Subject: Open flatbed fiber laser cutter for 1500 x 3000 sheet

Hello,

We equip small job shops that still buy in their laser-cut blanks. They want an open flatbed fiber laser cutter of their own. We expect to sell 200 a year and need a factory cost below 45,000 euros, with laser source and cutting head but without chiller, fume blower, compressor or gas bottles.

It has to cut the whole of a 1500 x 3000 mm sheet with 1.5 kW, and carry 600 kg of sheet. Sheets are slid in by hand from the front or laid on by crane, so the table should stand 0.8 to 1.0 m high. We want 75 m/min rapid speed and 0.8 g acceleration in the plane of the sheet. Cut features should lie within 0.15 mm over a metre.

Floor space is short. In use, the machine must fit into 5.7 x 3.3 m with the operator's screen and keyboard in any position, and under a 2.4 m ceiling. It may weigh 3.5 t. The shops provide a screened laser area, so no cabin is needed.

The supply is 380 V three-phase with neutral, fused at 32 A. The blower's hose fits a 200 mm pipe. Oxygen, nitrogen, cooling water and 6 bar air are on site.

The air is full of metal dust and sparks. A shift can leave 200 kg of slugs and offcuts, which one person must be able to take away without a crane. People will lean on the keyboard's support with 250 N, and fitters will stand on whatever lies behind the table, so allow 1,000 N there. We want an emergency stop at the operator's place and another at the rear.

Please send us a proposal.

Regards,
Purchasing, sheet metal equipment

---

**Moving the head and not the sheet**

Floor length decides the layout. A table that moves a 3 m sheet under a fixed bridge needs at least 6 m, and I have 5.7. So the sheet lies still and a gantry runs over it along Y. A carriage crosses the gantry in X, and a short Z slide carries the head. The strokes are 1520 x 3060 mm, which leaves 10 mm at each long edge of the sheet and 60 mm in all along it.

The slat tips stand at 880 mm. Ball transfers on a sill at the front stand 2 mm higher, so a sheet rolls in over the front cabinet. The cabinet's top is 3 mm stainless steel, because paint would not last there.

**Driving 300 kg at 0.8 g**

I estimate 246 kg for the gantry, 48 kg for the carriage and 8 kg for the slide with its head. A ball screw for Y loses at once: 32 mm thick and 3.3 m long, it whirls near 560 rpm, while 75 m/min at a 32 mm lead needs 2,340. I take racks of module 2. A 30-tooth pinion behind a 5:1 reducer moves π x 60 / 5 = 37.7 mm per motor turn, so 2,000 rpm gives 75 m/min.

One Y drive on one side would be cheaper. But 302 kg x 7.85 m/s² = 2.4 kN, acting 930 mm from that rack, puts 4.5 kN sideways on each of the four rail blocks, which stand 245 mm apart on their rail, and the gantry would skew at each start. So each side gets its own 1.5 kW servo, and homes on its own switch to square the gantry.

With the rotors' inertia, the moving mass acts like some 435 kg. The worse side, with the carriage at its end of the beam, needs about 1.9 kN. Its servo gives 18.6 N m x 5 x 0.95 / 0.03 m = 2.9 kN at peak and 1.1 kN rated. X needs 0.6 to 0.8 kN, and has 0.76 kN rated and 2.3 kN at peak from 1 kW.

Z turns a 16 x 10 ball screw with a 400 W servo: 718 N rated against 78 N of weight. The screw can run back under that weight, so this motor has a brake.

Y runs on size 30 profile rails, X on size 25 and Z on size 15. A jack screw sets each rack mesh to 0.03 mm of play. The reducer's 3 arcmin add 0.026 mm at the pinion, so lost motion is about 0.06 mm.

If the control fails, a run at full speed ends at the shock absorbers with the drives still pushing. As 1.9 of the gantry's 3.4 kN can lie on one side, a Y absorber there takes 190 J + 2,945 N x 0.05 m = 337 J, and an X absorber 60 J + 2,264 N x 0.025 m = 117 J. Absorbers of size M25, with 200 and 100 J, would let the gantry break its stops and run at the operator. So I take M33, with 400 and 150 J, in stop blocks 68 mm wide.

**A bed from stock tube, a beam from its own die**

The cost aim rules out a cast bed, which needs patterns and a foundry. I weld the bed from S235 tube: 200 x 200 x 8 top girders, 150 x 150 x 6 lower girders, with posts 860 to 918 mm apart. It is stress-relieved, and only the pads under rails and racks are milled afterwards, in line. With the carriage at one side, 180 kg rolls over a post midway between two feet 1,720 mm apart. The lower girder alone would sink 0.08 mm there; the head's height sensor follows that.

For the beam I compare a welded steel box with an aluminium extrusion. The box needs pads and flanges welded on, stress relief and then milling. At 200 machines a year I use almost 400 m of profile, so a die is worth having. The 6061-T6 section, a box of 196 x 158 mm, brings the rail seats, screw flanges, ribs and a cable tube with it, and is milled in one set-up. The price is heat: 10 K of warming makes the beam grow 0.2 mm more than the bed between its seats. Its steel rack therefore has only one pin, near the middle. But the beam's two ends are both pinned to their seats, so the Y blocks take the growth sideways. That load must be worked out before release; if it is too high, one end seat must yield along X, which the model doesn't provide for.

Covers are 2 mm DC01, laser-cut and folded, which needs no tooling at this volume. Hoppers and scrap carts are 3 mm S235. The carriage's main plates are milled from 6061-T6 to keep the moving mass down.

**Slats that will be burnt**

The 48 slats are 3 mm steel and drop loose into slots, since the beam eats them. They stand in three welded frames, screwed to the bed. A 3 m sheet puts up to 1,134 / 3,000 of its load on one frame. If the middle carrier takes two thirds of that, it bears 1.5 kN over 1,114 mm, or 207 N m. Below its slots it is 8 x 45 mm, so the stress is 77 MPa. A sheet let go as it touches the tips doubles that to 153 MPa, which S235 bears; at 4 mm it would be 306 MPa.

**Slugs down, fumes back**

One open chamber under the table would spread the blower's draught over the whole sheet. I divide the bed into four zones with two hoppers each. Their walls slope at 60 degrees, so slugs slide into two carts that roll out to the left. Each zone has two ports into a middle duct, 0.031 m² together, against 0.025 m² at the opening into the exhaust pipe. One open zone can thus take all the air. A damper on an air cylinder opens only the zone under the head. Ridge caps shield the duct and the cross members between the hoppers.

**Electrics beside water, in dust**

A separate control cabinet would cost floor space, so mains and PC sit in the front cabinet, and drives and laser source behind the table. The rear compartment is split: drives on the dry left side, and source, water and gas on the right, where there is a drain. Its filter fans blow inwards to keep dust out. In the front cabinet the left fan blows in but the right one out, so no overpressure guards its gaps. An outlet filter must take the right fan's place, which isn't drawn yet. The rear compartment's two lids have three ribs of 30 x 30 x 2 tube each. A person on one rib gives 1,000 N x 735 mm / 4 = 184 N m and 101 MPa.

Fiber, hoses and cables pass three energy chains: along the right side, over the beam and above the head. The beam chain bends at 150 mm, because at 200 it would meet the carriage cover's top. The upright chain bends at 170 mm and peaks at 2,125 mm.

The stop relay first makes the drives brake, which takes about 435 kg x 1.25 m/s / 5,890 N = 0.09 s on Y, and cuts their torque after 0.3 s. Pleated bellows cover the X and Y rails and racks.

**Building and servicing it**

Weld the bed, mill, paint and level it, then fit the table, cabinet, rear compartment and bed covers. Lay rails and racks, and pin the racks. Build each end seat with its drive on the bench, lower it onto its blocks and set the mesh. Then come beam, carriage, and the Z unit, which is squared before it is pinned. Bellows, gantry covers, chains and cables follow, then the console and the front door; lids and carts come last. An electric pump oils the X and Y blocks and the racks. The Z blocks and ball nut have grease nipples at the front.

**Against the brief**

Two misses hold up the release: the front cabinet's right fan, under dust and sparks, and the fiber's bends, at the end.

- Sheet 1500 x 3000, 1.5 kW: met; strokes 1520 x 3060.
- 600 kg: met for a full-size sheet, with 77 MPa in a middle carrier at rest and 153 MPa if the sheet is let go as it touches the tips; a hard landing from the crane is to be tested.
- Table height: met, 880 mm.
- 75 m/min: met. 0.8 g: met at peak torque; motor heating in a full duty cycle is to be tested.
- 0.15 mm over a metre: to be tested.
- Floor space: met, 5.10 x 2.96 m over all console positions; a cart needs 2 m more on the left while it is drawn out, and the buyer has still to say whether that floor is free then.
- Height: met, 2.13 m.
- Mass: about 3.0 t by estimate, to be weighed.
- Supply: met, 14 kW or 21 A.
- Blower: the 200 mm pipe is there; fume capture is to be tested.
- Oxygen, nitrogen, water and 6 bar air: met, with fittings for each in the rear cover.
- Dust and sparks: missed until the front cabinet's right fan is replaced; filters, seals and bellows are then to be tested in metal dust.
- Scrap: met if the 200 kg lie spread over a cart, with 78 kg on each castor of its 200. At 3% rolling resistance the 312 kg then take a pull of 92 N, plus 36 N to leave the magnets, which one person can give. If all of it falls through one hopper, the nearest castor bears 0.61 x 200 + 28 = 150 kg, too much for one of 120 kg. The lower girder may then have to level the heap as the cart is drawn out, which is to be tested.
- 250 N on the keyboard tray: about 20 MPa in the arm's tubes, with its own weight; the 3 mm tray and the weld at the pivot's 4 mm wall are to be load-tested.
- 1,000 N at the rear: 101 MPa in a rib; the lid's edges are to be load-tested.
- Two emergency stops: met, one on the keyboard tray and one on the rear cover.
- Cost: not costed; all parts and work must be priced against the 45,000 euros before release. Stock tube, folded sheet and the extruded beam serve it.

The other miss is the fiber. It should bend at no less than 200 mm, and two chains go below that, as do its fixed bends of 100 mm in the end cover and the carriage, so its life there must be proved. If it breaks it can start a fire, so this need is missed: chains and fixed bends must all give it 200 mm. That takes a taller and wider carriage cover, a wider end cover and a bed chain that ends further forward on the gantry. Their layout has still to be worked out, and the model doesn't have it.

design.py (build123d, millimetres) builds the pieces and their assembly, and ends with product, the parts list, where each made piece names the folder of its shop programs. Its other words: bodies: what moves as one, the first standing still; joins: how the copies of a body hold; joints: a tree, each at 0 in the pose drawn; stops: copies that meet at the end of a range; couples: gears, screws, belts and cables; cables: drawn only; order: each copy with the way it comes from, and how far; show: about six seconds of the product at work; slings: cloth or cord fast to two bodies; carries: the load of its use; yearly: how many are made in a year; spec: the ratings, loads, sizes and flows of such a product; drives: what moves each axis; tools: tool points with their payload; unit: two parts of one bought reducer or screw; tolerances: datums, sizes and fits that matter, by piece. Part 1 of 6:

FILE: design.py
"""Open flatbed fiber laser cutter for 1500 x 3000 sheet: rack-driven gantry (Y) and carriage (X), ball-screw slide (Z), focus drive."""

import contextlib
import itertools
import math

from build123d import *


X, Y, Z = Vector(1, 0, 0), Vector(0, 1, 0), Vector(0, 0, 1)
LEFT, RIGHT = SIDES = (-1, 1)
COARSE = {3: 0.5, 4: 0.7, 5: 0.8, 6: 1, 8: 1.25, 24: 3}
CLEAR = {3: 3.4, 4: 4.5, 5: 5.5, 6: 6.6, 8: 9, 10: 11}
CAP_HEAD = {3: 5.5, 4: 7, 5: 8.5, 6: 10, 8: 13}  # ISO 4762
COUNTERBORE = {4: 8, 5: 10, 6: 11, 8: 15}
SUNK_HEAD = 2.24  # ISO 10642, times d
CLINCH = {3: 4.2, 4: 5.4, 5: 6.4}  # holes for self-clinching nuts
NUT_M8 = (13, 6.8)  # ISO 4032
DOWEL, SMALL_DOWEL, DOWEL_GRIP, SPOT_FACE, WASHER, LEAD_IN = 6, (4, 14), 0.02, 2, 1.6, 0.5


def grid(xs, ys, zs):
    """Every point with one of these x, y and z."""
    return [Vector(*p) for p in itertools.product(*(v if isinstance(v, (tuple, list)) else (v,) for v in (xs, ys, zs)))]


def about(middle, reach):
    return (middle - reach, middle + reach)


def row(count, pitch, middle=0):
    return [middle + (k - (count - 1) / 2) * pitch for k in range(count)]


def on(side, points):
    """Points of the right side, taken to that side."""
    return [Vector(side * p.X, p.Y, p.Z) for p in points]


def both(points):
    return on(LEFT, points) + on(RIGHT, points)


def shifted(points, by):
    return [p + by for p in points]


def carried(place, points):
    return [(place * Pos(p)).position for p in points]


# ---------------------------------------------------------------- body
HALF, LENGTH, TABLE, SKIRT = 1100, 4850, 880, 168  # half width, length, slat tips, lower edge of the covers
SHEET, PLATE, STRAP = 2, 3, 4  # covers; hoppers, slats and carts; brackets
RELIEF = 2 * SHEET + 1  # a flange starts this far from a folded corner
EDGE_BREAK = 0.3  # all cut edges of sheet metal are broken so far, by brushing both faces of the flat blank
CABINET_D, CABINET_R = 390, 70

# ---------------------------------------------------------------- bed of welded tube
BED_Y = (CABINET_D, LENGTH - SHEET)
BED_L, BED_MID, BED_X = BED_Y[1] - BED_Y[0], sum(BED_Y) / 2, 1080
TOP_GIRDER, LOW_GIRDER = (200, 200, 8), (150, 150, 6)  # across, high, wall
POST, LEG = (150, 100, 6), (100, 100, 6)
TOP_CROSS, LOW_CROSS = (100, 80, 6), (100, 150, 6)
BED_BOTTOM, BED_TOP = SKIRT + SHEET, 812
LOW_TOP, CROSS_TOP = BED_BOTTOM + LOW_GIRDER[1], 700
CROSS_Z = CROSS_TOP - TOP_CROSS[1] / 2
TOP_X, LOW_X = BED_X - TOP_GIRDER[0] / 2, BED_X - LOW_GIRDER[0] / 2
TOP_IN, LOW_IN = BED_X - TOP_GIRDER[0], BED_X - LOW_GIRDER[0]
TOP_AT = Vector(TOP_X, BED_MID, BED_TOP - TOP_GIRDER[1] / 2)
LOW_AT = Vector(LOW_X, BED_MID, BED_BOTTOM + LOW_GIRDER[1] / 2)
POST_L = BED_TOP - TOP_GIRDER[1] - LOW_TOP
ZONE, VENT = 860, 6
STATIONS = [BED_Y[0] + POST[1] / 2 + k * ZONE for k in range(5)] + [BED_Y[1] - POST[1] / 2]
ZONES = [y + ZONE / 2 for y in STATIONS[:4]]
FOOT_X, FOOT_Y, LEG_L = 1020, [STATIONS[k] for k in (0, 2, 4, 5)], 80
FOOT_PLATE, FOOT_THREAD, FOOT_D, FOOT_H = (120, 20), 24, 130, 135
FOOT_Z = BED_BOTTOM - LEG_L - FOOT_PLATE[1]
LEDGE, LEDGE_TOP = (100, 12), 760
LEDGE_AT = Vector(TOP_IN - LEDGE[0] / 2, BED_MID, LEDGE_TOP)
TRUNK_HOLE, TRUNK_MOUTH, TRUNK_Y, TRUNK_D = Vector(LOW_X, BED_Y[0], LOW_AT.Z), 120, 4280, 64
SWITCH_WAY, LEAD_HOLE = Vector(TOP_IN, 4440, 670), 16  # where the limit switches' leads leave the top girder

# ---------------------------------------------------------------- hoppers and fume extraction
CART_ROOF, CART_ROOF_X = 1.5, (100, 950)  # it closes the room over each cart, into which the hoppers open
HOPPER_X, HOPPER_MOUTH, HOPPER_RIM, HOPPER_SLOPE, HOPPER_OUTLET = 395, 372, 420, 60, 240
HOPPER_DEPTH, HOPPER_LEAN = CROSS_TOP - LOW_TOP - CART_ROOF, 1 / math.tan(math.radians(HOPPER_SLOPE))
HOPPER_BASE = HOPPER_MOUTH - HOPPER_DEPTH * HOPPER_LEAN
DUCT, DUCT_Y, PIPE_D, PIPE_OUT = (200, 220), STATIONS[0] + POST[1] / 2, 200, 40
DUCT_L, PIPE_Z = 2 * ZONE, LOW_TOP + DUCT[1] / 2
BRANCH, BRANCH_X, PORT, PORT_RISE = (200, 100, 4), DUCT[0] / 2 + 5, (186, 86), PIPE_Z - CROSS_TOP + HOPPER_DEPTH  # a damper slides between the duct and each hopper's branch
BRANCH_L = HOPPER_X - HOPPER_BASE - BRANCH_X - PORT_RISE * HOPPER_LEAN
RIDGE_SLOPE = 55  # slugs slide off the caps between the hoppers and off the hoods over the ports
RIDGE_SIN, RIDGE_COS = math.sin(math.radians(RIDGE_SLOPE)), math.cos(math.radians(RIDGE_SLOPE))
CROSS_CAP, CROSS_CAP_X, LONG_CAP, LONG_CAP_Y = (714, 120), 393, (1738, 52), row(2, 1742, STATIONS[2])  # length and leg
PORT_HOOD_X, PORT_HOOD_Z, PORT_HOOD_LEG = 225, 609, 206
DAMPER_Y, DAMPER_LOW, DAMPER_PLAY, DAMPER_STROKE, DAMPER_TAB = (-105, 305), -47, 1, 200, (120, 77, 155)  # from the port's middle; the tab's width, place and top
CYLINDER, CYLINDER_Z, CYLINDER_NUT = (20, 260, 16, 22, 8, 304), 565, (32, 11)  # ISO 6432: bore, length, caps, tail thread, rod and its reach
CYLINDER_STRAP, CYLINDER_STRAP_SCREWS = (40, 8, 12), grid(0, (-15, 20), CROSS_TOP)  # width, thickness, bend radius
CYLINDER_Y = (ZONE - TOP_CROSS[0]) / 2 - CYLINDER_STRAP[1]
CYLINDER_PORTS = grid(22, 0, (CYLINDER[2] / 2, CYLINDER[1] - CYLINDER[2] / 2))

# ---------------------------------------------------------------- rear compartment: drives on its dry left side, source, gas and water on its right
BAY_Y, BAY_FLOOR, BAY_HALF = DUCT_Y + 2 * DUCT_L, LOW_TOP + PLATE, TOP_IN - LEDGE[0] - 2
GASKET, GASKET_W = (3, 2), 40  # free and fitted thickness
BAY_AT, BAY_TOP = Vector(0, BAY_Y, LOW_TOP), TABLE - SHEET - GASKET[1]
PARTITION_X = (-105, 46, -40)  # lower wall, upper wall, edge of the flange
SEAL_Y, SEAL_Z, SEAL_X = (4090, 4390), (560, 620), {"Partition seal": PARTITION_X[1], "Wall seal": BAY_HALF}
AIR_WAY, AIR_WAY_D, DRAIN = Vector(66, BAY_Y + PLATE, 598), 28, Vector(420, 4700, BAY_FLOOR)

# ---------------------------------------------------------------- table
FRAME_L, FRAME_Y = 1134, row(3, 1136, 2184)
FRAME_BAR, FRAME_W, CARRIER_X, CARRIER_FOOT = (10, 110), 1670, 796, 40
MIDDLE_CARRIER = 8  # thickness: it bears two thirds of a frame's load
CARRIER_L = FRAME_L - 2 * FRAME_BAR[0]
FRAME_SCREWS = grid(24, about(0, 450), STRAP)
SLAT_L, SLAT_H, SLAT_NOTCH, SLAT_PLAY, SLAT_Y = 1630, 85, 10, 0.4, row(16, 70)
TOOTH_PITCH, TOOTH_H, TOOTH_TIP, TEETH = 32, 18, 2, 51
SILL, SILL_Y, BALL_X, BALL_H, BALL_SCREWS = (50, 90, 5), 435, row(6, 280), 32, grid(about(0, 28), 0, 0)
GUARD_X, GUARD_FOOT = (825, 855), 879
PANEL_L, PANEL_Y = BED_L / 2 - 1, row(2, BED_L / 2, BED_MID)  # side covers and guards come in two lengths, for the brake
GUARD_SCREWS = grid(868, row(4, 680), LEDGE_TOP + SHEET)
CART, CART_Y, CART_Z, HANDLE_Z, HANDLE_SPAN = (2020, 1480, 130), (STATIONS[1], STATIONS[3]), 30, 75, 200
# Swivel castor, as sold
CASTOR_D = 100  # wheel diameter
CASTOR_W = 35  # tread width
CASTOR_H = 128  # total height, floor to plate top
CASTOR_PL = 100  # plate length
CASTOR_PW = 85  # plate width
CASTOR_PT = 3  # plate thickness
CASTOR_HX = 80  # bolt holes apart, along the plate's length
CASTOR_HY = 60  # bolt holes apart, along its width
CASTOR_HOLE = 9  # bolt hole
CASTOR_OFF = 36  # axle behind the swivel axis
CASTOR_HUB = 40  # hub length, between the fork's legs
CASTOR_AXLE = 10  # axle bolt
CASTOR_T = 2.5  # fork sheet thickness
CASTOR_RACE = 64  # diameter of the swivel bearing
CASTOR_RH = 10  # height of the swivel bearing
CASTOR_SCREWS = grid(about(0, CASTOR_HX / 2), about(0, CASTOR_HY / 2), 0)
CASTORS, CASTOR_WELL, CASTOR_SHELF_X = grid(about(0, 905), about(0, 620), CASTOR_H), 180, 805
CART_GUIDE, CART_PLAY, CART_FLARE = (1870, 90, 60), 5, (145, 18)  # length, width, height; length and angle of the lead-in
MAGNET, CART_STOP, CART_STOP_MAGNETS = (16, 20), (8, 100, 60), grid(0, about(0, 30), -35)

# ---------------------------------------------------------------- guides and racks
# Profile rails: width, height, waist, hole pitch, screw, counterbore and its depth; block height, gap, width, length, steel length, hole square, thread depth
RAILS = {30: (28, 26, 20.5, 80, 8, 14, 12, 45, 6, 60, 97.4, 70, 40, 10),
         25: (23, 22, 16.6, 60, 6, 11, 9, 40, 5.5, 48, 84, 58, 35, 8),
         15: (15, 15, 11, 60, 4, 7.5, 5.3, 28, 4.3, 34, 61.4, 39.4, 26, 5)}
RAIL_L, SHOULDER = {30: 3600, 25: 1780, 15: 320}, {30: 4, 25: 4, 15: 3}  # each rail and rack lies against a shoulder, milled with its seat
BLOCK_H = {size: rail[7] for size, rail in RAILS.items()}
RAIL_HOLES = {size: grid(row(int((RAIL_L[size] - 16) // rail[3]) + 1, rail[3]), 0, 0) for size, rail in RAILS.items()}
BLOCK_HOLES = {size: grid(about(0, rail[12] / 2), about(0, rail[12] / 2), rail[7]) for size, rail in RAILS.items()}
MODULE, PINION_TEETH, RATIO, PRESSURE, BACKLASH = 2, 30, 5, 20, 0.03  # the play in a mesh, as the jack screw sets it
PITCH, PITCH_R = math.pi * MODULE, MODULE * PINION_TEETH / 2
RACK, RACK_HOLE_Y, RACK_SINK, RACK_TEETH = 24, -13, 7, {"x": 260, "y": 560}
RACK_LENGTHS, RACK_HOLE_PITCH = {"x": 1, "y": 4}, 20 * PITCH  # the lengths of a Y rack are butted with a gauge rack, and drawn as one
RACK_L = {axis: teeth * PITCH / RACK_LENGTHS[axis] for axis, teeth in RACK_TEETH.items()}
RACK_HOLES = {axis: grid(row(round(teeth * PITCH / RACK_HOLE_PITCH), RACK_HOLE_PITCH), RACK_HOLE_Y, 0) for axis, teeth in RACK_TEETH.items()}
RACK_PINS = {"x": grid(RACK_HOLE_PITCH / 2, RACK_HOLE_Y, 0),  # one fixed point, near the middle: the aluminium beam grows more than its steel rack
             "y": grid([x for middle in row(RACK_LENGTHS["y"], RACK_L["y"]) for x in about(middle, RACK_L["y"] / 2 - RACK_HOLE_PITCH)], RACK_HOLE_Y, 0)}
RACK_PIN_IN = 10
DRIVE_PLATE, DRIVE_SCREWS, DRIVE_WINDOW, DRIVE_SLOT = (172, 120, 12), grid(about(0, 76), about(0, 40), 0), (96, 102), 15
JACK, JACK_Y, JACK_SCREWS, JACK_L = (44, 16, 20), 64, grid(about(0, 15), 0, 0), 40  # a screw in this block pushes the reducer toward the rack
DRIP_HOLES, OIL_WAY = grid(about(0, 60), -PITCH_R, 0), 7  # oil drips through the drive plate onto the rack
REDUCER, REDUCER_PILOT, REDUCER_H, SHAFT, KEY = 90, 80, 120, 22, (6, 25, 3.5)
REDUCER_SCREWS = grid(about(0, 50 / math.sqrt(2)), about(0, 50 / math.sqrt(2)), 0)
PINION_Z, END_WASHER = (-44, -14), (36, 6)
# Servo motors: frame, length, flange, pilot, shaft and its length, bolt circle, screw
SERVOS = {"y": (130, 168, 12, 110, 22, 55, 145, 8), "x": (130, 148, 12, 110, 22, 55, 145, 8), "z": (60, 140, 7, 50, 14, 30, 70, 5)}
SERVO_HOLES = {axis: grid(about(0, m[6] / math.sqrt(8)), about(0, m[6] / math.sqrt(8)), 0) for axis, m in SERVOS.items()}
SERVO_SOCKETS = {axis: [Vector(0, m[0] / 2 + 14, z) for z in (m[1] * 0.4, m[1] - 16)] for axis, m in SERVOS.items()}  # power, encoder
STOP, STOP_SCREWS, STOP_SINK, STOP_AXIS = (50, 68, 40), grid(about(25, 14), about(0, 24), 0), 10, 20.5
ABSORBER_THREAD, ABSORBER_NUT = 33, (39.5, 8)
ABSORBERS = {"y": (50, 62, 130, 125), "x": (25, 37, 100, 50)}  # stroke, rod, body, and from the tip to the stop block
SENSOR, SENSOR_SCREWS, SENSOR_SPOT, SENSOR_GAP = (28, 17, 17), grid(5, about(0, 5), 0), 7, 2.5
TRIP = {"y": 15, "x": 5, "z": 3}  # a limit switch trips this far before its absorber or buffer is met
DOG, DOG_SCREWS = (65, 20, 12), grid(0, about(0, 5), 6)  # it keeps the switch covered over the absorber's whole stroke

# ---------------------------------------------------------------- Y axis
Y_RANGE = (-20, 3040)
PAD_H, PAD_STOCK = 14, 2  # the pads are milled in line on the welded bed
RAIL_PAD_L, RACK_PAD_L = 720, RACK_L["y"]  # they are butt-welded from lengths that the mill's travel covers
RACK_PAD_PINS = grid(about(0, RACK_PAD_L / 2 - RACK_HOLE_PITCH), RACK_HOLE_Y, 0)
PAD_TOP = BED_TOP + PAD_H
RAIL_X, RAIL_Y, RAIL_PAD = 1015, 2335, (-18, 22)  # the pad's edges, from the rail's middle
RACK_X, RACK_Y, RACK_PAD = 930, 2480, (-28, -3)  # the pad's edges, from the pitch line
Y_BLOCKS, Y_DRIVE = (705, 950), 1090
SEAT_X, SEAT_Y, SEAT_T, SEAT_STOCK, STRIKER_T = (862, 1118), (649, 1186), 20, 5, 10
SEAT_Z = (PAD_TOP + BLOCK_H[30], PAD_TOP + BLOCK_H[30] + SEAT_T)
SEAT_AT = Vector(RAIL_X, sum(SEAT_Y) / 2, sum(SEAT_Z) / 2)
RISER, RISER_AT, SEAT_TOP, SEAT_TOP_Y = (100, 200, 8), (922, 755), 120, (605, 870)
LANE_X, DOG_X = 952, 982  # absorbers and switches stand between rack and rail
STRIKE_Y = (SEAT_Y[0] - STRIKER_T, SEAT_Y[1] + STRIKER_T)
STRIKE_Z = BED_TOP + SENSOR[2] + SENSOR_GAP
WAY_X, WAY_BOTTOM, WAY_H, WAY_PLEAT, WAY_FLANGE, WAY_FRAMES = (860, 1092), 816, 59, 18, 30, (6, 3)
WAY_MID, WAY_W = sum(WAY_X) / 2, WAY_X[1] - WAY_X[0]
POCKET_Y, POCKET_HALF = 150, HALF - SHEET - WAY_MID  # the front way covers fold into pockets under the cabinet's top
WAY_ENDS = (POCKET_Y + SHEET, BED_Y[1])
WAY_FIXED_SCREWS, WAY_SEAT_SCREWS = grid(about(0, 80), 0, WAY_H - 11), grid(row(3, 95), 0, WAY_H + 22)
WAY_L = (STRIKE_Y[0] - WAY_ENDS[0] - sum(WAY_FRAMES), WAY_ENDS[1] - STRIKE_Y[1] - sum(WAY_FRAMES))
WAY_FOLDS = (130, 135)  # a fold closes to 3 and opens to 28
OIL_HOLE = Vector(RAIL_X, 885, SEAT_Z[1])

# ---------------------------------------------------------------- gantry
BEAM_AT, BEAM_L = Vector(0, 730, 1025), 1970
BEAM_W, BEAM_H, BEAM_WALL, BEAM_RIB, BEAM_CORE, BEAM_LIP = 200, 158, 10, 6, 56, (22, 15)
BEAM_PAD, BEAM_FRONT_PAD, BEAM_SHOULDER = 12, 4, 7
TOP_RAIL_Y, FRONT_RAIL_Z, X_RACK_Y, X_LANE, X_SENSOR_Y = 70, 60, -48, -14, 34  # from the beam's middle and underside
# Seats of the top rail, the rack and the front rail: the free edge and the shoulder
BEAM_SEATS = ((TOP_RAIL_Y - 13, TOP_RAIL_Y + RAILS[25][0] / 2), (X_RACK_Y - 4, X_RACK_Y + MODULE - RACK), (FRONT_RAIL_Z + 13, FRONT_RAIL_Z - RAILS[25][0] / 2))
BEAM_SEAT = BEAM_AT.Z + BEAM_H + BEAM_PAD
BEAM_SCREWS = grid(about(RISER_AT[0], 30), about(0, BEAM_W / 2 + 12), 0)
BEAM_DOWEL = Vector(RISER_AT[0], -BEAM_W / 2 - 12, 0)
BEAM_END_SCREWS = grid(BEAM_L / 2, about(0, 85), (13, BEAM_H - 13))
X_SWITCH_WAY = BEAM_AT + Vector(BEAM_L / 2 + PLATE, X_SENSOR_Y, BEAM_H + 11)
CORE_WAY, CORE_D = BEAM_AT + Vector(BEAM_L / 2 + PLATE, 0, BEAM_H / 2), 50  # the left drive's cables run through the beam
X_TRAVEL, CARRIAGE_X = 760, 42
COVER_X, COVER_Y, COVER_Z = (985, 1120), (555, 932, STRIKE_Y[1] + SHEET), (BED_TOP, 980, 1180, 1282)
COVER_SCREW_Y = {LEFT: (685, 880, 935, 1010, 1110), RIGHT: (685, 820, 1110)}  # the right cover has its hatch between them
COVER_STAY, COVER_STAY_Z = (10, 20, 80), 960  # the two front screws have a second one above them, in a stay on the seat
COVER_SCREWS = {side: grid(COVER_X[1], ys, SEAT_AT.Z) for side, ys in COVER_SCREW_Y.items()}
COVER_STAY_SCREWS = {side: grid(COVER_X[1], ys[:2], COVER_STAY_Z) for side, ys in COVER_SCREW_Y.items()}
COVER_TOP_SCREWS = grid(COVER_X[1], (1080, 1165), COVER_Z[2] - 18)
HOOD_X, HOOD_Y, HOOD_SCREWS = SEAT_X[0] - SHEET, 872, grid(SEAT_X[0] - SHEET, (900, 1050, 1130), SEAT_AT.Z + 4)  # a driver clears the table
END_INSERT = (128, 125, 180, 1008)  # width, outer and inner height, lower edge
TRAY_X, TRAY_Y, TRAY_H, TRAY_LID_X, TRAY_LID_Z = (-1000, SEAT_X[1]), (934, 1060), 52, 30, 1265
TRAY_MID, TRAY_WINDOW = sum(TRAY_Y) / 2, ((940, 1098), (TRAY_Y[0] + 8, TRAY_Y[1] - 8))
TRAY_AT = Vector(0, TRAY_MID, COVER_Z[2])
TRAY_ARM_X, TRAY_ARM = row(4, 500), (80, 80)
TRAY_ARM_SCREWS = grid(about(0, 22), 0, -50)
TRAY_LID_SCREWS = grid((120, 560, 980), TRAY_Y[1] + SHEET, COVER_Z[2] + 35)
PUMP_AT, PUMP_SCREWS = Vector(500, BEAM_AT.Y + BEAM_W / 2, 1110), grid(about(0, 70), 0, 25)
DISTRIBUTOR, DISTRIBUTOR_SCREWS, DISTRIBUTOR_OUTLETS = (84, 18, 16), grid(about(0, 36), 0, 0), grid(row(6, 10), 0, 24)
BEAM_DISTRIBUTOR = Vector(360, PUMP_AT.Y, 1075)
SKIN_Y, SKIN_Z, SKIN_PLEAT, SKIN_FOLDS = (566, 860), (1026, 1190, 1262), 35, 28  # the beam's bellows
SKIN_SCREWS = [Vector(0, 600, 1271), Vector(0, 830, 1271), Vector(0, 578, 1016)]
SKIN_AT = Vector(0, BEAM_AT.Y, SKIN_Z[2])

# ---------------------------------------------------------------- carriage and Z axis, in the carriage's own x
SADDLE_HALF, SADDLE_T, X_BLOCKS = 92, 20, about(0, 48)
SADDLE_Y = (BEAM_AT.Y - BEAM_W / 2 - BLOCK_H[25], 850)
SADDLE_Z = (BEAM_SEAT + BLOCK_H[25], BEAM_SEAT + BLOCK_H[25] + SADDLE_T)
CARRIAGE_AT = Vector(0, SADDLE_Y[0], SADDLE_Z[0])
X_DRIVE = BEAM_AT.Y + X_RACK_Y + PITCH_R
BASE_Z, BASE_RIB_Z, BASE_FLOOR, BASE_FACE, BASE_CHANNEL = (1045, 1448), 1114, SADDLE_Y[0] - 20, SADDLE_Y[0] - 38, 50
BASE_SCREWS, BASE_DOWELS = grid(row(3, 38), SADDLE_Y[0], sum(SADDLE_Z) / 2), grid(about(0, 19), SADDLE_Y[0], sum(SADDLE_Z) / 2)
CHEEK_T = 10
PINION_GUARD_SCREWS = grid(about(0, 40), SADDLE_Y[1] + SHEET, sum(SADDLE_Z) / 2)
CHEEK_X = SADDLE_HALF + CHEEK_T
CHEEK_BASE_SCREWS = grid(CHEEK_X, SADDLE_Y[0] - 10, (1085, 1200, 1400))
CHEEK_SADDLE_SCREWS = grid(CHEEK_X, (635, 838), sum(SADDLE_Z) / 2)
CHEEK_DISTRIBUTOR, X_OIL_PORTS = Vector(-SADDLE_HALF, 815, 1293), about(0, 12.5)  # the X blocks take their oil through their backs
X_DOG_AT = Vector(SADDLE_HALF, BEAM_AT.Y + X_SENSOR_Y, BEAM_AT.Z + BEAM_H + SENSOR[2] + SENSOR_GAP)
Z_RANGE, Z_RAIL_X, Z_RAIL_Z, Z_BLOCKS = (-140, 0), 68, 1274, (1290, 1390)  # the nozzle reaches below the slat tips, and stays above the frame bars
SLIDE_Y = (BASE_FACE - BLOCK_H[15] - 15, BASE_FACE - BLOCK_H[15])
SLIDE_Z, SLIDE_HALF = (1105, 1255, 1425), (55, 88)
SLIDE_AT = Vector(0, SLIDE_Y[1], SLIDE_Z[1])
SCREW_D, LEAD, SCREW_Y, SCREW_Z, JOURNALS = 16, 10, BASE_FLOOR - 25, (1127, 1375), (10, 12)
BEARING_BLOCK, BEARING_SCREW_X, BEARING_DOWEL_X = (60, 43), 23, 12
BEARING_DOWEL_PLAY = 0.03  # the blocks are reamed apart from the Z base, so they slip over their dowels
FIXED_BEARING, FLOATING_BEARING, FIXED_LIP, FLOATING_H = (12, 28, 8), (10, 26, 8), 5, 20  # 7001 and 6000
FLOATING_LIP, END_FLOAT = 5, 1  # the lip bears the lower buffer, and stands clear of the bearing
FIXED_H = FIXED_LIP + 2 * FIXED_BEARING[2] - 0.3  # the bearings stand proud, so that the retainer clamps them
RETAINER_SCREWS, RETAINER_BORE = grid(about(0, 14), about(0, 13), 0), 23
NUT, NUT_Z, NUT_SCREWS = (28, 57, 48, 40, 10), 1340, grid(about(0, 19 / math.sqrt(2)), about(0, 19 / math.sqrt(2)), 0)  # body, length, flange, flats, flange thickness
NUT_BRACKET, NUT_BRACKET_SCREWS = (92, 52, 30, 26, 43), grid(about(0, 36), SLIDE_Y[1] - SCREW_Y, -15)  # over the wings, body, height, wing depth, depth
Z_BUFFER = 20
Z_SENSORS = grid(38, BASE_FLOOR, (NUT_Z - TRIP["z"] - SENSOR_SPOT, NUT_Z - NUT_BRACKET[2] + Z_RANGE[0] + TRIP["z"] + SENSOR_SPOT))
Z_SENSOR_WAY, Z_OIL_WAY = Vector(38, BASE_FLOOR, 1290), Vector(-38, BASE_FLOOR, 1290)
Z_OIL_Y = BASE_FLOOR - 9  # the front X blocks' oil lines run down behind the nut bracket's wing
NIPPLES = grid(about(0, Z_RAIL_X), SLIDE_Y[0], [z - 25 for z in Z_BLOCKS]) + [Vector(42, SLIDE_Y[0], NUT_Z + NUT[4] / 2)]  # for the Z blocks and the ball nut
MOTOR_BRACKET, MOTOR_BRACKET_SCREWS = (100, 32, 15), grid(about(0, 40), SADDLE_Y[0] - 10 - SCREW_Y, 0)  # width, reach in front of the screw, thickness
MOTOR_BRACKET_DOWELS = grid(about(0, 25), MOTOR_BRACKET_SCREWS[0].Y, 0)
COUPLING_Z = (1413, 1448)
NOZZLE = Vector(0, 480, 1011)
HEAD_H, HEAD_SCREWS, FOCUS = 377.5, grid(about(0, 42), SLIDE_Y[0] - NOZZLE.Y, (109.3, 169.3)), 12  # head mount 84 x 60
HEAD_PORTS, HEAD_PORT_Z, HEAD_SENSOR, PLUG_TOP = [(-31, -12), (-31, 12), (31, -12), (31, 12)], 250, Vector(46, -12, 57), 520
FOCAL_LENGTH, COLLIMATION, PLUG_END, WINDOW_Z = 125, 100, 330, 84  # with the focus axis at 0 the focus lies in the nozzle's tip
LENS_ROOM, PLUG_PORTS = (FOCAL_LENGTH - 25, FOCAL_LENGTH + 45), grid(*HEAD_PORTS[0], (465, 395))  # the plug's cooling water, in and out
PLUG_THREAD, PLUG_RING, PLUG_COLLAR = 32, (369, HEAD_H + 7), HEAD_H + 3
TIP = NOZZLE + X * CARRIAGE_X

# ---------------------------------------------------------------- carriage cover
HOUSE_HALF, HOUSE_Y, HOUSE_Z, HOUSE_R = CHEEK_X + SHEET, (376, 1135), (1250, 1286, 1615), 10
HOUSE_CHIN = [(SKIN_Y[0] - 2, 1010), (470, 1130), (400, 1130)]
HOUSE_SCREWS = [Vector(HOUSE_HALF, 544, 1150), Vector(HOUSE_HALF, 544, 1410), Vector(HOUSE_HALF, 790, 1310)]
HOUSE_AT = Vector(0, SADDLE_Y[0], HOUSE_Z[2])
LUG = (15, 30)  # the right side screws to two lugs under the top, and comes off for service
LUG_SCREWS = grid(HOUSE_HALF, (430, 1080), HOUSE_Z[2] - SHEET - LUG[0] / 2)
SHIELD, SHIELD_SLOT = (152, 250, 292), (30, 230, 32)  # width, side and full height; slot width, length, distance from the top
MAST_HALF, MAST_Y, MAST_Z, MAST_FOOT = 49, 449, (1378, 1717), 72
MAST_WINDOW = (about(0, 38), (1440, 1590))  # for the hand that holds the fiber plug
MAST_SCREWS = grid(about(0, 62), SLIDE_Y[0] - SHEET, (1390, 1416))
MAST_CHAIN_SCREWS = grid(MAST_HALF, about(NOZZLE.Y, 12), MAST_Z[1] - 18)

# ---------------------------------------------------------------- energy chains: width, height, bend radius, link pitch, fixed run, moving run
CHAIN_WALL, CHAIN_END, CHAIN_PIVOT = 1.5, 30, 16
Y_CHAIN_AT, X_CHAIN_AT, Z_CHAIN_AT = Vector(1200, 845, 812), Vector(-615, TRAY_MID, 1357), Vector(CARRIAGE_X, NOZZLE.Y + 170, 1930)
CHAINS = {"y": (130, 56, 256, 75, 1700, 30),
          "x": (110, 50, 150, 56, 565, CARRIAGE_X - HOUSE_HALF - X_CHAIN_AT.X - CHAIN_END),
          "z": (86, 50, 170, 56, Z_CHAIN_AT.Z - HOUSE_Z[2] - CHAIN_END, Z_CHAIN_AT.Z - MAST_Z[1])}
CHAIN_PLACES = {"y": Location(Y_CHAIN_AT, (0, 0, 90)), "x": Location(X_CHAIN_AT), "z": Location(Plane(Z_CHAIN_AT, x_dir=-Z, z_dir=-Y))}
CHAIN_EARS = {axis: (CHAIN_END + 14, c[0] / 2 - 14, c[0] / 2 + 11) for axis, c in CHAINS.items()}  # tongue screws along and across; flange screws across
TROUGH_X, TROUGH_Y, TROUGH_H = (HALF, 1280), (700, 2640), (90, 55)
TROUGH_Z = Y_CHAIN_AT.Z - CHAINS["y"][2] - CHAINS["y"][1] / 2 - SHEET
TROUGH_AT = Vector(HALF, TROUGH_Y[1], TROUGH_Z)
TROUGH_SCREWS = grid(HALF + SHEET, row(5, 430, 1660), TROUGH_Z + 76)
CONDUIT_Y, CONDUIT_Z, CONDUIT_LIP, BAY_WINDOW = (TROUGH_Y[1] + 1, 3930, 4010, 4310), (660, 715), 28, ((4080, 4240), (532, 604))
CONDUIT_LOW_SCREWS = grid(HALF + SHEET, row(4, 500, 3475), TROUGH_Z - 16)
CONDUIT_TOP_SCREWS = grid(HALF + SHEET, row(3, 560, 3285), CONDUIT_Z[0] + 16)
SHELF_X, SHELF_Y, SHELF_SCREWS = (1056, 1100, 1270), (860, 1000), grid(1072, (885, 975), SEAT_Z[1] + STRAP)
SHELF_Z = Y_CHAIN_AT.Z + CHAINS["y"][2] - CHAINS["y"][1] / 2
HATCH_Y = (SHELF_Y[0] - 5, TRAY_Y[1] + 5)  # the right end cover lifts off over the cables; a hatch closes its slot below them
HATCH_SCREWS = grid(COVER_X[1], about(sum(HATCH_Y) / 2, 60), SEAT_AT.Z)

# ---------------------------------------------------------------- covers and front cabinet
SIDE_LIP, SIDE_SCREWS = 1046, grid(1055, row(4, 560), 0)
SERVICE_HOLE, SERVICE_D = Vector(HALF, 4125, 383), 40
DECK_Y, DECK_HALF = BAY_Y - 37, 822
LID_RIB, LID_RIB_L, LID_RIB_Y = (30, 30, 2), 722, row(3, 230, 4380)
DECK_AT = Vector(DECK_HALF / 2, (DECK_Y + LENGTH) / 2, TABLE)
LID_FRONT_SCREWS, LID_REAR_SCREWS = (grid(about(DECK_AT.X, 320), y, TABLE) for y in (DECK_Y + 16, LENGTH - 22))
LID_INNER_SCREWS, LID_OUTER_SCREWS = (grid(x, (4220, 4520), TABLE) for x in about(DECK_AT.X, 390))
LID_SCREWS, PULL_Y, PULL = LID_FRONT_SCREWS + LID_REAR_SCREWS + LID_INNER_SCREWS + LID_OUTER_SCREWS, 4720, (120, 40)
PULL_SCREWS = grid(about(0, PULL[0] / 2 + 10), 0, 0)
REAR_AT = Vector(0, LENGTH, PIPE_Z)
REAR_SCREWS = grid(row(4, 560), LENGTH, (LOW_AT.Z, CROSS_Z))
REAR_FANS, REAR_OUTLET, REAR_STOP = grid((-620, 640), LENGTH, 478), Vector(-260, LENGTH, 478), Vector(-680, LENGTH, 790)
# Bulkhead fittings: places, thread and tube
UNION_Z, UNIONS = 570, {"Air union": ((130,), 16, 6), "Oxygen fitting": ((190,), 16, 10), "Nitrogen fitting": ((270,), 20, 10), "Source union": ((330, 390), 16, 10), "Head union": ((440, 490), 16, 8)}
CABINET_AT, CABINET_TOP, CABINET_LIP = Vector(0, CABINET_D / 2, SKIRT), TABLE - PLATE, 42
DOOR_HALF, DOOR_Z, DOOR_LIP, DOOR_GAP = 1018, (195, 788), 22, 2
LOCKS, LOCK, CAM = grid(row(3, 814), 0, 761), (19, DOOR_LIP + SHEET), (20, 25, 3)  # the cams turn up behind the header's stop lip
LOCK_FLATS, LOCK_PLAY = 16, 0.3  # two flats keep a lock from turning in the door
DOOR_STOP_Z, DOOR_MAGNETS = 765, grid(about(0, 407), DOOR_LIP, 775)
DOOR_PINS, DOOR_PIN, DOOR_TILT = grid(row(4, 600), 14.5, DOOR_Z[0]), (12, 22), 5
TOP_SCREWS = grid(row(5, 400), (24, CABINET_D - 24), TABLE)
BACK_SCREWS = grid(about(0, LOW_X), CABINET_D - SHEET, (400, 560)) + grid(row(3, 700), CABINET_D - SHEET, (LOW_AT.Z, CROSS_Z))
SIDE_FANS = {LEFT: Vector(-HALF, 212, 408), RIGHT: Vector(HALF, 230, 630)}
FAN, FAN_CUT, FAN_SCREWS = 220, 178, grid(about(0, 100), about(0, 100), 0)
ISOLATOR, ISOLATOR_SCREWS = Vector(-HALF, 220, 775), grid(about(0, 24), about(0, 24), 0)
BUTTONS, BUTTON_HOLE = grid(HALF, (175, 255), 791), 22.5
GLAND, GLAND_D = Vector(-900, 200, SKIRT), 32

# ---------------------------------------------------------------- electrics, on their panels
PANEL_RISE, PANEL_FOOT = 25, 28
MAINS_PANEL, DRIVE_PANEL = (1100, 240), (760, 590)
MAINS_PLACE = Location(Plane((-150, CABINET_D - SHEET - PANEL_RISE, 478), x_dir=X, z_dir=-Y))
DRIVE_PLACE = Location((-445, 4340, BAY_FLOOR + PANEL_RISE), (0, 0, 90))
PANELS, EARTH_SCREW = {"mains": MAINS_PLACE, "drive": DRIVE_PLACE}, (-530, -95)
EARTH_AT = (MAINS_PLACE * Pos(*EARTH_SCREW)).position
DIN_L, DIN_SCREWS = {"mains": 500, "drive": 220}, {"mains": grid(about(0, 238), 0, 0), "drive": grid(about(0, 98), 0, 0)}
DIN_AT = {"mains": Vector(-298, 0, 0), "drive": Vector(180, -215, 0)}
# Units on a mounting plate: panel, place, length, width, height
UNITS = {"Line filter": ("mains", [(30, 0)], 120, 70, 60), "Industrial PC": ("mains", [(360, 0)], 260, 180, 70),
         "Rack axis drive": ("drive", [(-180, -130), (-180, -30), (-180, 70)], 162, 85, 165), "Z drive": ("drive", [(-180, 160)], 162, 60, 150),
         "Height controller": ("drive", [(-180, 245)], 140, 80, 45), "Power supply": ("drive", [(180, 200)], 159, 97, 30)}
UNIT_TAB, SOCKET_RISE, DRIVE_SOCKETS = 16, 8, list(itertools.product((-60, -20, 20), (-14, 14)))  # motor, encoder, supply, command, control supply, stop
# Units on a DIN rail: panel, places along it, width, poles, depth
BREAKER_X = row(4, 55, -110)
DIN_UNITS = {"Main breaker": ("mains", BREAKER_X[:1], 54, 4, 75), "Breaker": ("mains", BREAKER_X[1:3], 54, 4, 75), "Control breaker": ("mains", BREAKER_X[3:], 54, 4, 75),
             "Contactor": ("mains", [35, 92], 55, 4, 95), "Safety relay": ("mains", [150], 45, 6, 110), "Earth terminals": ("mains", [195], 32, 4, 50), "Terminal row": ("drive", [0], 168, 21, 50)}
DIN_REACH, FAN_DEPTH, ISOLATOR_DEPTH, CONTACT_DEPTH, UNION_DEPTH = 42, 70, 57, 47, 14
WIRE_DUCT, WIRE_DUCT_X, WIRE_DUCT_SCREWS = (40, 560, 50), (-340, 0, 345), grid(0, about(0, 230), 0)
BOARD, BOARD_AT, BOARD_HOLES, STANDOFF, PLUG_H = (200, 110, 1.6), Vector(180, 0, 0), grid(row(3, 95), about(0, 50), 0), 10, 9
BOARD_INPUTS = ("y0 left", "y1 left", "y0 right", "y1 right", "x0", "x1", "z0", "z1")
BOARD_PLUGS = {**{name: (x, 47) for name, x in zip(BOARD_INPUTS, row(8, 22))},
               **{name: (x, -47) for name, x in zip(("supply", "safety", "brake", "oil", "gas", "laser", "dampers"), (-81, -60, -38, -20, 14, 36, 66))}, "control": (88, 0)}
SOURCE, SOURCE_AT, SOURCE_SCREWS = (440, 600, 133), Vector(480, 4270, BAY_FLOOR), grid(about(0, 232), about(0, 250), 0)
SOURCE_PORTS, FIBER_OUTLET = grid(row(6, 60), 250, SOURCE[2]), Vector(180, SOURCE[1] / 2 + 10, 107)  # water in and out, supply, enable, interlock, bus
VALVE_COILS, VALVE_PORTS, VALVE_SOCKET = grid(about(0, 40), -10, 95), grid(row(3, 40), 20, 55), Vector(0, -15, 55)
VALVES, VALVES_AT, VALVE_SCREWS = (150, 60, 40), Vector(230, 4680, BAY_FLOOR), grid(about(0, 85), 0, 0)
AIR_VALVES, AIR_VALVES_AT, AIR_VALVE_SCREWS = (60, 120, 45), Vector(170, 4080, BAY_FLOOR), grid(0, about(0, 70), 0)
AIR_OUTLETS, AIR_INLET, AIR_SOCKET = grid(about(0, 12), row(4, 18, -15), 55), Vector(-12, 42, 55), Vector(12, 42, 55)

# ---------------------------------------------------------------- console
ARM_PAD, ARM_PLATE_T, ARM_AT = (90, 156, HALF - BED_X), 10, Vector(HALF, STATIONS[0], 295)
ARM_SCREWS, ARM_WAY, ARM_WAY_Z = grid(0, about(0, 28), about(0, 66)), 30, -11  # a straight driver passes over and under the socket
ARM_TUBE, ELBOW_TUBE, ELBOW_CUT, SLEEVE_L = (60, 60, 3), (70, 70, 6), 35, 85
HUB_D, HUB_FLAT, SOCKET_H, SOCKET_STEP, KNUCKLE_H = 80, 26, 100, 24, 84
BUSH, LOWER_BUSH, SPIGOT_L, SPIGOT_PLAY = (40, 44, 26, 53, 2), 20, 58, 0.05
KNUCKLE_DEEP, KNUCKLE_STEP = 116, 5
PIVOT = Vector(1190, ARM_AT.Y, 355)
SWING, GROOVE, FRICTION_Z = (-75, 15), (10.4, 9), -30  # the rear stop keeps the tray clear of the bed chain
KEEPER_W, KEEPER_R = 7, 18.5  # a groove round the spigot: the friction screw's tip bears on its floor and keeps the arm in the socket
STOP_PIN, STOP_PIN_L, STOP_PIN_IN, STOP_PIN_R = 10, 32, 22, 32
ARM_Z, POST_X, DESK_Z, DESK_T, POST_PLATE_Y = 398, 1595, 958, PLATE, (-140, 55)
POST_PLATE, DESK_SCREWS, DESK_WAY, STOP_WAY = (110, 8), grid(about(0, 44), about(0, 40), 0), 40, 72
DESK_AT, DESK_X, DESK_Y, DESK_RIM = Vector(POST_X, ARM_AT.Y, DESK_Z), (1370, 1775), (160, 495), 16
MONITOR, MONITOR_FOOT, MONITOR_TILT, VESA = (340, 550, 40), (341, 1033), 16, grid(about(0, 50), about(0, 50), 0)  # VESA 100
MONITOR_PLACE = Pos(POST_X - 5, *MONITOR_FOOT) * Rot(90 - MONITOR_TILT, 0, 0) * Pos(0, MONITOR[1] / 2, -MONITOR[2])
NECK_W, NECK_T, NECK_R, NECK_OVER, BEZEL = 130, 8, 12, 70, 10
NECK_FOOT = DESK_AT + Z * (DESK_T + NECK_T)
ARM_CABLES = [(5, 0, 5), (0, 5, 6), (-5, 0, 3), (0, -5, 6)]  # place in the arm and diameter: stop button, monitor supply, earth, video
KEYBOARD, MOUSE, STOP_BUTTON = Vector(1525, 235, DESK_Z + DESK_T), Vector(1725, 218, DESK_Z + DESK_T), Vector(1740, 305, DESK_Z + DESK_T)

# ---------------------------------------------------------------- places that several pieces share
Y_RAIL_PLACES = {s: Location((s * RAIL_X, RAIL_Y, PAD_TOP), (0, 0, -90 * s)) for s in SIDES}
Y_RACK_PLACES = {s: Location((s * RACK_X, RACK_Y, PAD_TOP), (0, 0, -90 * s)) for s in SIDES}
Y_BLOCK_PLACES = {s: [Location((s * RAIL_X, y, PAD_TOP), (0, 0, 90)) for y in Y_BLOCKS] for s in SIDES}
Y_DRIVE_PLACES = {s: Location((s * (RACK_X + PITCH_R), Y_DRIVE, SEAT_Z[0]), (0, 0, -90 * s)) for s in SIDES}
Y_TIPS = [y + end for y, end in zip(STRIKE_Y, Y_RANGE)]
Y_STOP_PLACES = {s: [Location((s * LANE_X, y + way * ABSORBERS["y"][3], BED_TOP), (0, 0, 90 * way)) for y, way in zip(Y_TIPS, SIDES)] for s in SIDES}
Y_SWITCH_WAY = Vector(SENSOR[0] + 4, 0, 0)
Y_SENSOR_PLACES = {s: [Location((s * DOG_X, y + way * (DOG[0] - TRIP["y"] + SENSOR_SPOT), BED_TOP), (0, 0, 90 * way)) for y, way in zip(Y_TIPS, SIDES)] for s in SIDES}
X_RAIL_PLACES = [Pos(0, BEAM_AT.Y + TOP_RAIL_Y, BEAM_SEAT), Location((0, BEAM_AT.Y - BEAM_W / 2, BEAM_AT.Z + FRONT_RAIL_Z), (90, 0, 0))]
X_RACK_PLACE = Pos(0, BEAM_AT.Y + X_RACK_Y, BEAM_SEAT)
X_STOP_PLACES = [Location((s * (X_TRAVEL + CHEEK_X + ABSORBERS["x"][3]), BEAM_AT.Y + X_LANE, BEAM_AT.Z + BEAM_H), (0, 0, 90 - 90 * s)) for s in SIDES]
X_SENSOR_PLACES = [Location((s * (X_TRAVEL + CHEEK_X - TRIP["x"] + SENSOR_SPOT), BEAM_AT.Y + X_SENSOR_Y, BEAM_AT.Z + BEAM_H), (0, 0, 90 - 90 * s)) for s in SIDES]
X_BLOCK_PLACES = [[rail * Pos(x, 0, 0) for x in X_BLOCKS] for rail in X_RAIL_PLACES]
X_DRIVE_PLACE = Pos(0, X_DRIVE, SADDLE_Z[0])
Z_RAIL_PLACES = [Location(Plane((s * Z_RAIL_X, BASE_FACE, Z_RAIL_Z), x_dir=Z, z_dir=-Y)) for s in SIDES]
Z_BLOCK_PLACES = [rail * Pos(z - Z_RAIL_Z, 0, 0) for rail in Z_RAIL_PLACES for z in Z_BLOCKS]
Z_SENSOR_PLACES = [Location(Plane(p, x_dir=way, z_dir=-Y)) for p, way in zip(Z_SENSORS, (-Z, Z))]
FIXED_Z, FLOATING_Z = SCREW_Z[1] - FIXED_LIP, SCREW_Z[0] + END_FLOAT + FLOATING_LIP
BEARING_SCREWS, BEARING_DOWELS = (grid(about(0, x), BASE_FLOOR, (FIXED_Z + FIXED_H / 2, FLOATING_Z - FLOATING_H / 2)) for x in (BEARING_SCREW_X, BEARING_DOWEL_X))
X_OIL_HOLES = [grid(X_OIL_PORTS, BEAM_AT.Y + TOP_RAIL_Y, SADDLE_Z[1]), grid(X_OIL_PORTS, BASE_FLOOR, BEAM_AT.Z + FRONT_RAIL_Z)]
FRAME_PLACES = [Pos(0, y, LEDGE_TOP) for y in FRAME_Y]
CART_STOPS = grid(CART[0] / 2 + MAGNET[1], CART_Y, BED_BOTTOM)
CARRIER_PLACES = [Location((-CARRIER_X, 0, 0), (0, 0, 180)), Pos(CARRIER_X, 0, 0)]
# Earth points, each with a toothed washer on bare metal: a screw and nut through sheet, or a screw in plate
STUDS = {"cabinet": Vector(-280, 330, SKIRT + SHEET), "door": Vector(-200, DOOR_PINS[0].Y, DOOR_Z[0] + SHEET), "bed": Vector(-440, 4735, BAY_FLOOR),
         "rear": Vector(-440, BED_Y[1], 450), "gantry": Vector(1075, 790, SEAT_Z[1]), "console": NECK_FOOT + Y * 42}
TOOTHED_T = 0.6


def pattern(places, points):
    """The same points on each of these places."""
    return [p for place in places for p in carried(place, points)]


def tongue_screws(axis, run):
    """The screws of a chain's flat end bracket, on its fixed (0) or moving (1) run."""
    _, height, radius, _, *runs = CHAINS[axis]
    along, across, _ = CHAIN_EARS[axis]
    return carried(CHAIN_PLACES[axis], grid(runs[run] + along, about(0, across), (2 * run - 1) * radius - height / 2))


def flange_screws(axis, run):
    """The screws of a chain's flanged end bracket."""
    _, _, radius, _, *runs = CHAINS[axis]
    return carried(CHAIN_PLACES[axis], grid(runs[run] + CHAIN_END, about(0, CHAIN_EARS[axis][2]), (2 * run - 1) * radius))


def unit_places(name):
    return [Pos(x, y, 0) for x, y in UNITS[name][1]]


def unit_screws(name):
    return grid(about(0, UNITS[name][2] / 2 + UNIT_TAB / 2), 0, 0)


def panel_screws(size):
    return grid(about(0, size[0] / 2 - 60), about(0, size[1] / 2 + PANEL_FOOT / 2 + 2), -PANEL_RISE)


def panel_nuts(panel):
    """Where a mounting panel takes the M4 screws of its rail, its units and its wire ducts."""
    units = [p for unit, spec in UNITS.items() if spec[0] == panel for p in pattern(unit_places(unit), unit_screws(unit))]
    ducts = pattern([Pos(x, 0, 0) for x in WIRE_DUCT_X], WIRE_DUCT_SCREWS) if panel == "drive" else []
    return shifted(DIN_SCREWS[panel], DIN_AT[panel]) + units + ducts


def bay_screws():
    """Where the rear compartment's floor takes the drive panel, the laser source and the valves."""
    return carried(DRIVE_PLACE, panel_screws(DRIVE_PANEL)) + wet_side_screws()


def wet_side_screws():
    return shifted(SOURCE_SCREWS, SOURCE_AT) + shifted(VALVE_SCREWS, VALVES_AT) + shifted(AIR_VALVE_SCREWS, AIR_VALVES_AT)


def jack_place(drive):
    return drive * Pos(0, JACK_Y, SEAT_T)


def facing(point, way):
    """A place at the point, with its z along way and its y upward."""
    return Location(Plane(point, x_dir=Z.cross(way) if abs(way.Z) < 0.5 else X, z_dir=way))


# ================================================================ features
CUT = Mode.SUBTRACT
WAYS = {"x": X, "y": Y, "z": Z}


def measured_from(datum):
    """Features that follow take the machine's sizes; the piece's own origin lies at datum."""
    return Locations(-Vector(datum))


def square_to(axis, at):
    return {"x": Plane.YZ.offset(at), "y": Plane.XZ.offset(-at), "z": Plane.XY.offset(at)}[axis]


def block(xs, ys, zs, mode=Mode.ADD):
    with Locations((min(xs), min(ys), min(zs))):
        Box(*(max(v) - min(v) for v in (xs, ys, zs)), align=(Align.MIN,) * 3, mode=mode)


def rounds(points, way, d, length, mode=Mode.ADD):
    """Cylinders that start at the points and run along way."""
    with Locations(*[facing(Vector(p), way) for p in points]):
        Cylinder(d / 2, length, align=(Align.CENTER, Align.CENTER, Align.MIN), mode=mode)


def turned(*steps, mode=Mode.ADD):
    """Steps of (diameter, from, to) along the z axis."""
    for d, start, end in steps:
        rounds([(0, 0, start)], Z, d, end - start, mode)


def drill(points, way, d, depth):
    rounds(points, way, d, depth, CUT)


def tap_blind(points, way, d, depth):
    drill(points, way, d, depth)
    drill(points, way, round(d - COARSE[d], 1), depth + 3 * COARSE[d])


def counterbore(points, way, d, through, sink=None):
    drill(points, way, CLEAR[d], through)
    drill(points, way, COUNTERBORE[d], sink or d + 0.5)

def countersink(points, way, d, through):
    drill(points, way, CLEAR[d], through)
    with Locations(*[facing(p, way) for p in points]):
        Cone(SUNK_HEAD * d / 2, d / 2, (SUNK_HEAD - 1) * d / 2, align=(Align.CENTER, Align.CENTER, Align.MIN), mode=CUT)


def stretch(sketch, axis, span, mode=Mode.ADD):
    """Extrudes a sketch of the other two coordinates over the span along the axis."""
    with BuildPart() as solid:
        extrude(square_to(axis, span[0]) * sketch, amount=span[1] - span[0], dir=WAYS[axis])
    add(solid.part, mode=mode)


def outline(corners, radii=()):
    """A polygon; radii are (corner, radius) pairs."""
    if sum(a[0] * b[1] - a[1] * b[0] for a, b in zip(corners, [*corners[1:], corners[0]])) < 0:
        corners = corners[::-1]
    with BuildSketch() as sketch:
        add(Face(Wire.make_polygon(corners)))
        for corner, radius in radii:
            fillet(sketch.vertices().sort_by_distance((*corner, 0))[0], radius)
    return sketch.sketch


def rounded(us, vs, radius):
    with BuildSketch() as sketch:
        with Locations((sum(us) / 2, sum(vs) / 2)):
            RectangleRounded(us[1] - us[0], vs[1] - vs[0], radius)
    return sketch.sketch


def window(axis, span, us, vs, radius=6):
    stretch(rounded(us, vs, radius), axis, span, CUT)


def slots(points, length, width, angle=0):
    with BuildSketch() as sketch:
        with Locations(*[(p.X, p.Y) for p in points]):
            SlotOverall(length, width, rotation=angle)
    return sketch.sketch


def folded(axis, span, corners, t=SHEET, radius=None):
    """Bent sheet whose bends run along the axis. The corners follow the face that is outside at the first bend; the inside radius is one thickness."""
    radius, points = radius or t, [Vector(*c) for c in corners]
    ways = [(b - a).normalized() for a, b in zip(points, points[1:])]
    turns = [math.copysign(1, a.cross(b).Z) for a, b in zip(ways, ways[1:])]
    normals = [Z.cross(way) * turns[0] for way in ways]
    mitres = [normals[0], *[(a + b) / (1 + a.dot(b)) for a, b in zip(normals, normals[1:])], normals[-1]]
    other = [((p + m * t).X, (p + m * t).Y) for p, m in zip(points, mitres)]
    radii = [(face[k + 1], radius + t * ((turn == turns[0]) == (face is corners))) for k, turn in enumerate(turns) for face in (corners, other)]
    stretch(outline([*corners, *other[::-1]], radii), axis, span)


def part_folds(points, axis):
    """A slot parts each fold that is over two metres long"""
    with Locations(*points):
        Box(*(PLATE if name == axis else 7 * SHEET for name in "xyz"), mode=CUT)


def tube(axis, span, section, middle=(0, 0)):
    """Cold-formed hollow section, EN 10219."""
    u, v, wall = section
    with BuildSketch() as sketch:
        with Locations(middle):
            RectangleRounded(u, v, 2 * wall)
            RectangleRounded(u - 2 * wall, v - 2 * wall, wall, mode=CUT)
    stretch(sketch.sketch, axis, span)


def cut_tube(length, section, mitres=(0, 0)):
    """A tube along x from the origin; a mitre makes its upper wall shorter."""
    reach = max(section)
    start, end = (reach * math.tan(math.radians(m)) for m in mitres)
    with BuildPart() as piece:
        tube("x", (-reach, length + reach), section)
        stretch(outline([(-start, -reach), (length + end, -reach), (length, 0), (length - end / 2, reach / 2), (start / 2, reach / 2), (0, 0)]), "y", about(0, reach), Mode.INTERSECT)
    return piece.part


def handed(builder, side):
    """The piece as drawn for the right side, or its mirror image."""
    if side == LEFT:
        mirror(builder.part, about=Plane.YZ, mode=Mode.REPLACE)


# ================================================================ bed
def make_top_girder(side):
    with BuildPart() as girder:
        with measured_from(TOP_AT):
            tube("y", BED_Y, TOP_GIRDER, (TOP_AT.X, TOP_AT.Z))
            drill(pattern([Pos(0, y, BED_TOP) for y in PANEL_Y], SIDE_SCREWS), -Z, 6, TOP_GIRDER[2])
            drill(pattern(Y_STOP_PLACES[RIGHT], STOP_SCREWS), -Z, 8, TOP_GIRDER[2])
            drill(pattern(Y_SENSOR_PLACES[RIGHT], SENSOR_SCREWS), -Z, 3, TOP_GIRDER[2])
            drill(pattern(Y_SENSOR_PLACES[RIGHT], [Y_SWITCH_WAY]), -Z, LEAD_HOLE, TOP_GIRDER[2])
            drill([SWITCH_WAY], X, LEAD_HOLE, TOP_GIRDER[2])
        handed(girder, side)
    return girder.part


def make_top_girder_left():
    return make_top_girder(LEFT)


def make_top_girder_right():
    return make_top_girder(RIGHT)


def make_low_girder(side):
    with BuildPart() as girder:
        with measured_from(LOW_AT):
            tube("y", BED_Y, LOW_GIRDER, (LOW_AT.X, LOW_AT.Z))
            drill(pattern([Pos(0, y, BED_BOTTOM) for y in PANEL_Y], SIDE_SCREWS), Z, 6, LOW_GIRDER[2])
            if side == RIGHT:  # it carries the trunk cables and the console's
                drill([(LOW_X, TRUNK_Y, LOW_TOP)], -Z, TRUNK_D, LOW_GIRDER[2])
                drill([(BED_X, ARM_AT.Y, ARM_AT.Z + ARM_WAY_Z)], -X, ARM_WAY, LOW_GIRDER[2])
        handed(girder, side)
    return girder.part


def make_low_girder_left():
    return make_low_girder(LEFT)


def make_low_girder_right():
    return make_low_girder(RIGHT)


def make_post(front=False):
    with BuildPart() as post:
        tube("z", (0, POST_L), POST)
        drill([(0, POST[1] / 2, POST_L / 2)], -Y, VENT + 1, POST[2])
        if front:
            drill([(0, -POST[1] / 2, p.Z - LOW_TOP) for p in BACK_SCREWS if p.X == LOW_X], Y, 6, POST[2])
    return post.part


def make_front_post():
    return make_post(front=True)


def cross_member(section, half, screws=(), strap=False):
    """A tube across the bed. At the bed's ends its outer wall takes the screws of the cabinet or the rear cover."""
    with BuildPart() as member:
        tube("x", about(0, half), section)
        drill([(half / 2, 0, -section[1] / 2)], Z, VENT + 1, section[2])
        if screws:
            drill(grid(sorted({p.X for p in screws if abs(p.X) < half}), -section[0] / 2, 0), Y, 6, section[2])
        if strap:
            drill(shifted(CYLINDER_STRAP_SCREWS, -Z * CROSS_Z), -Z, 6, section[2])
    return member.part


def make_top_cross_member():
    return cross_member(TOP_CROSS, TOP_IN, strap=True)


def make_low_cross_member():
    return cross_member(LOW_CROSS, LOW_IN)


def make_top_end_member():
    return cross_member(TOP_CROSS, TOP_IN, BACK_SCREWS + REAR_SCREWS)


def make_low_end_member():
    return cross_member(LOW_CROSS, LOW_IN, BACK_SCREWS + REAR_SCREWS)


def make_leg():
    with BuildPart() as leg:
        tube("z", (0, LEG_L), LEG)
    return leg.part


def make_foot_plate():
    with BuildPart() as plate:
        stretch(rounded(about(0, FOOT_PLATE[0] / 2), about(0, FOOT_PLATE[0] / 2), 10), "z", (0, FOOT_PLATE[1]))
        drill([(0, 0, 0)], Z, FOOT_THREAD, FOOT_PLATE[1])
    return plate.part


def make_ledge():
    """It is turned over for the left side."""
    with BuildPart() as ledge, measured_from(LEDGE_AT):
        block((TOP_IN - LEDGE[0], TOP_IN), BED_Y, (LEDGE_TOP - LEDGE[1], LEDGE_TOP))
        drill(pattern([frame * CARRIER_PLACES[1] for frame in FRAME_PLACES], FRAME_SCREWS), -Z, 8, STRAP + LEDGE[1])
        drill(pattern([Pos(0, y, 0) for y in PANEL_Y], GUARD_SCREWS), -Z, 5, SHEET + LEDGE[1])
    return ledge.part


def make_rail_pad():
    ends, pitch = about(0, RAIL_PAD_L / 2), RAILS[30][3]
    with BuildPart() as pad:
        block(ends, RAIL_PAD, (-PAD_H, 0))
        block(ends, (RAILS[30][0] / 2, RAIL_PAD[1]), (0, SHOULDER[30]))
        drill(grid(row(RAIL_PAD_L // pitch, pitch), 0, 0), -Z, 8, PAD_H)  # size 30 rail
    return pad.part


def make_rack_pad():
    ends = about(0, RACK_PAD_L / 2)
    with BuildPart() as pad:
        block(ends, RACK_PAD, (-PAD_H, 0))
        block(ends, (RACK_PAD[0], MODULE - RACK), (0, SHOULDER[30]))
        drill(grid(row(round(RACK_PAD_L / RACK_HOLE_PITCH), RACK_HOLE_PITCH), RACK_HOLE_Y, 0), -Z, 6, PAD_H)  # module 2 rack
        drill(RACK_PAD_PINS, -Z, DOWEL - DOWEL_GRIP, PAD_H)
    return pad.part


def make_loading_sill():
    with BuildPart() as sill:
        tube("x", about(0, FRAME_W / 2), SILL)
        drill(pattern([Pos(x, 0, SILL[1] / 2) for x in BALL_X], BALL_SCREWS), -Z, 5, SILL[2])
    return sill.part
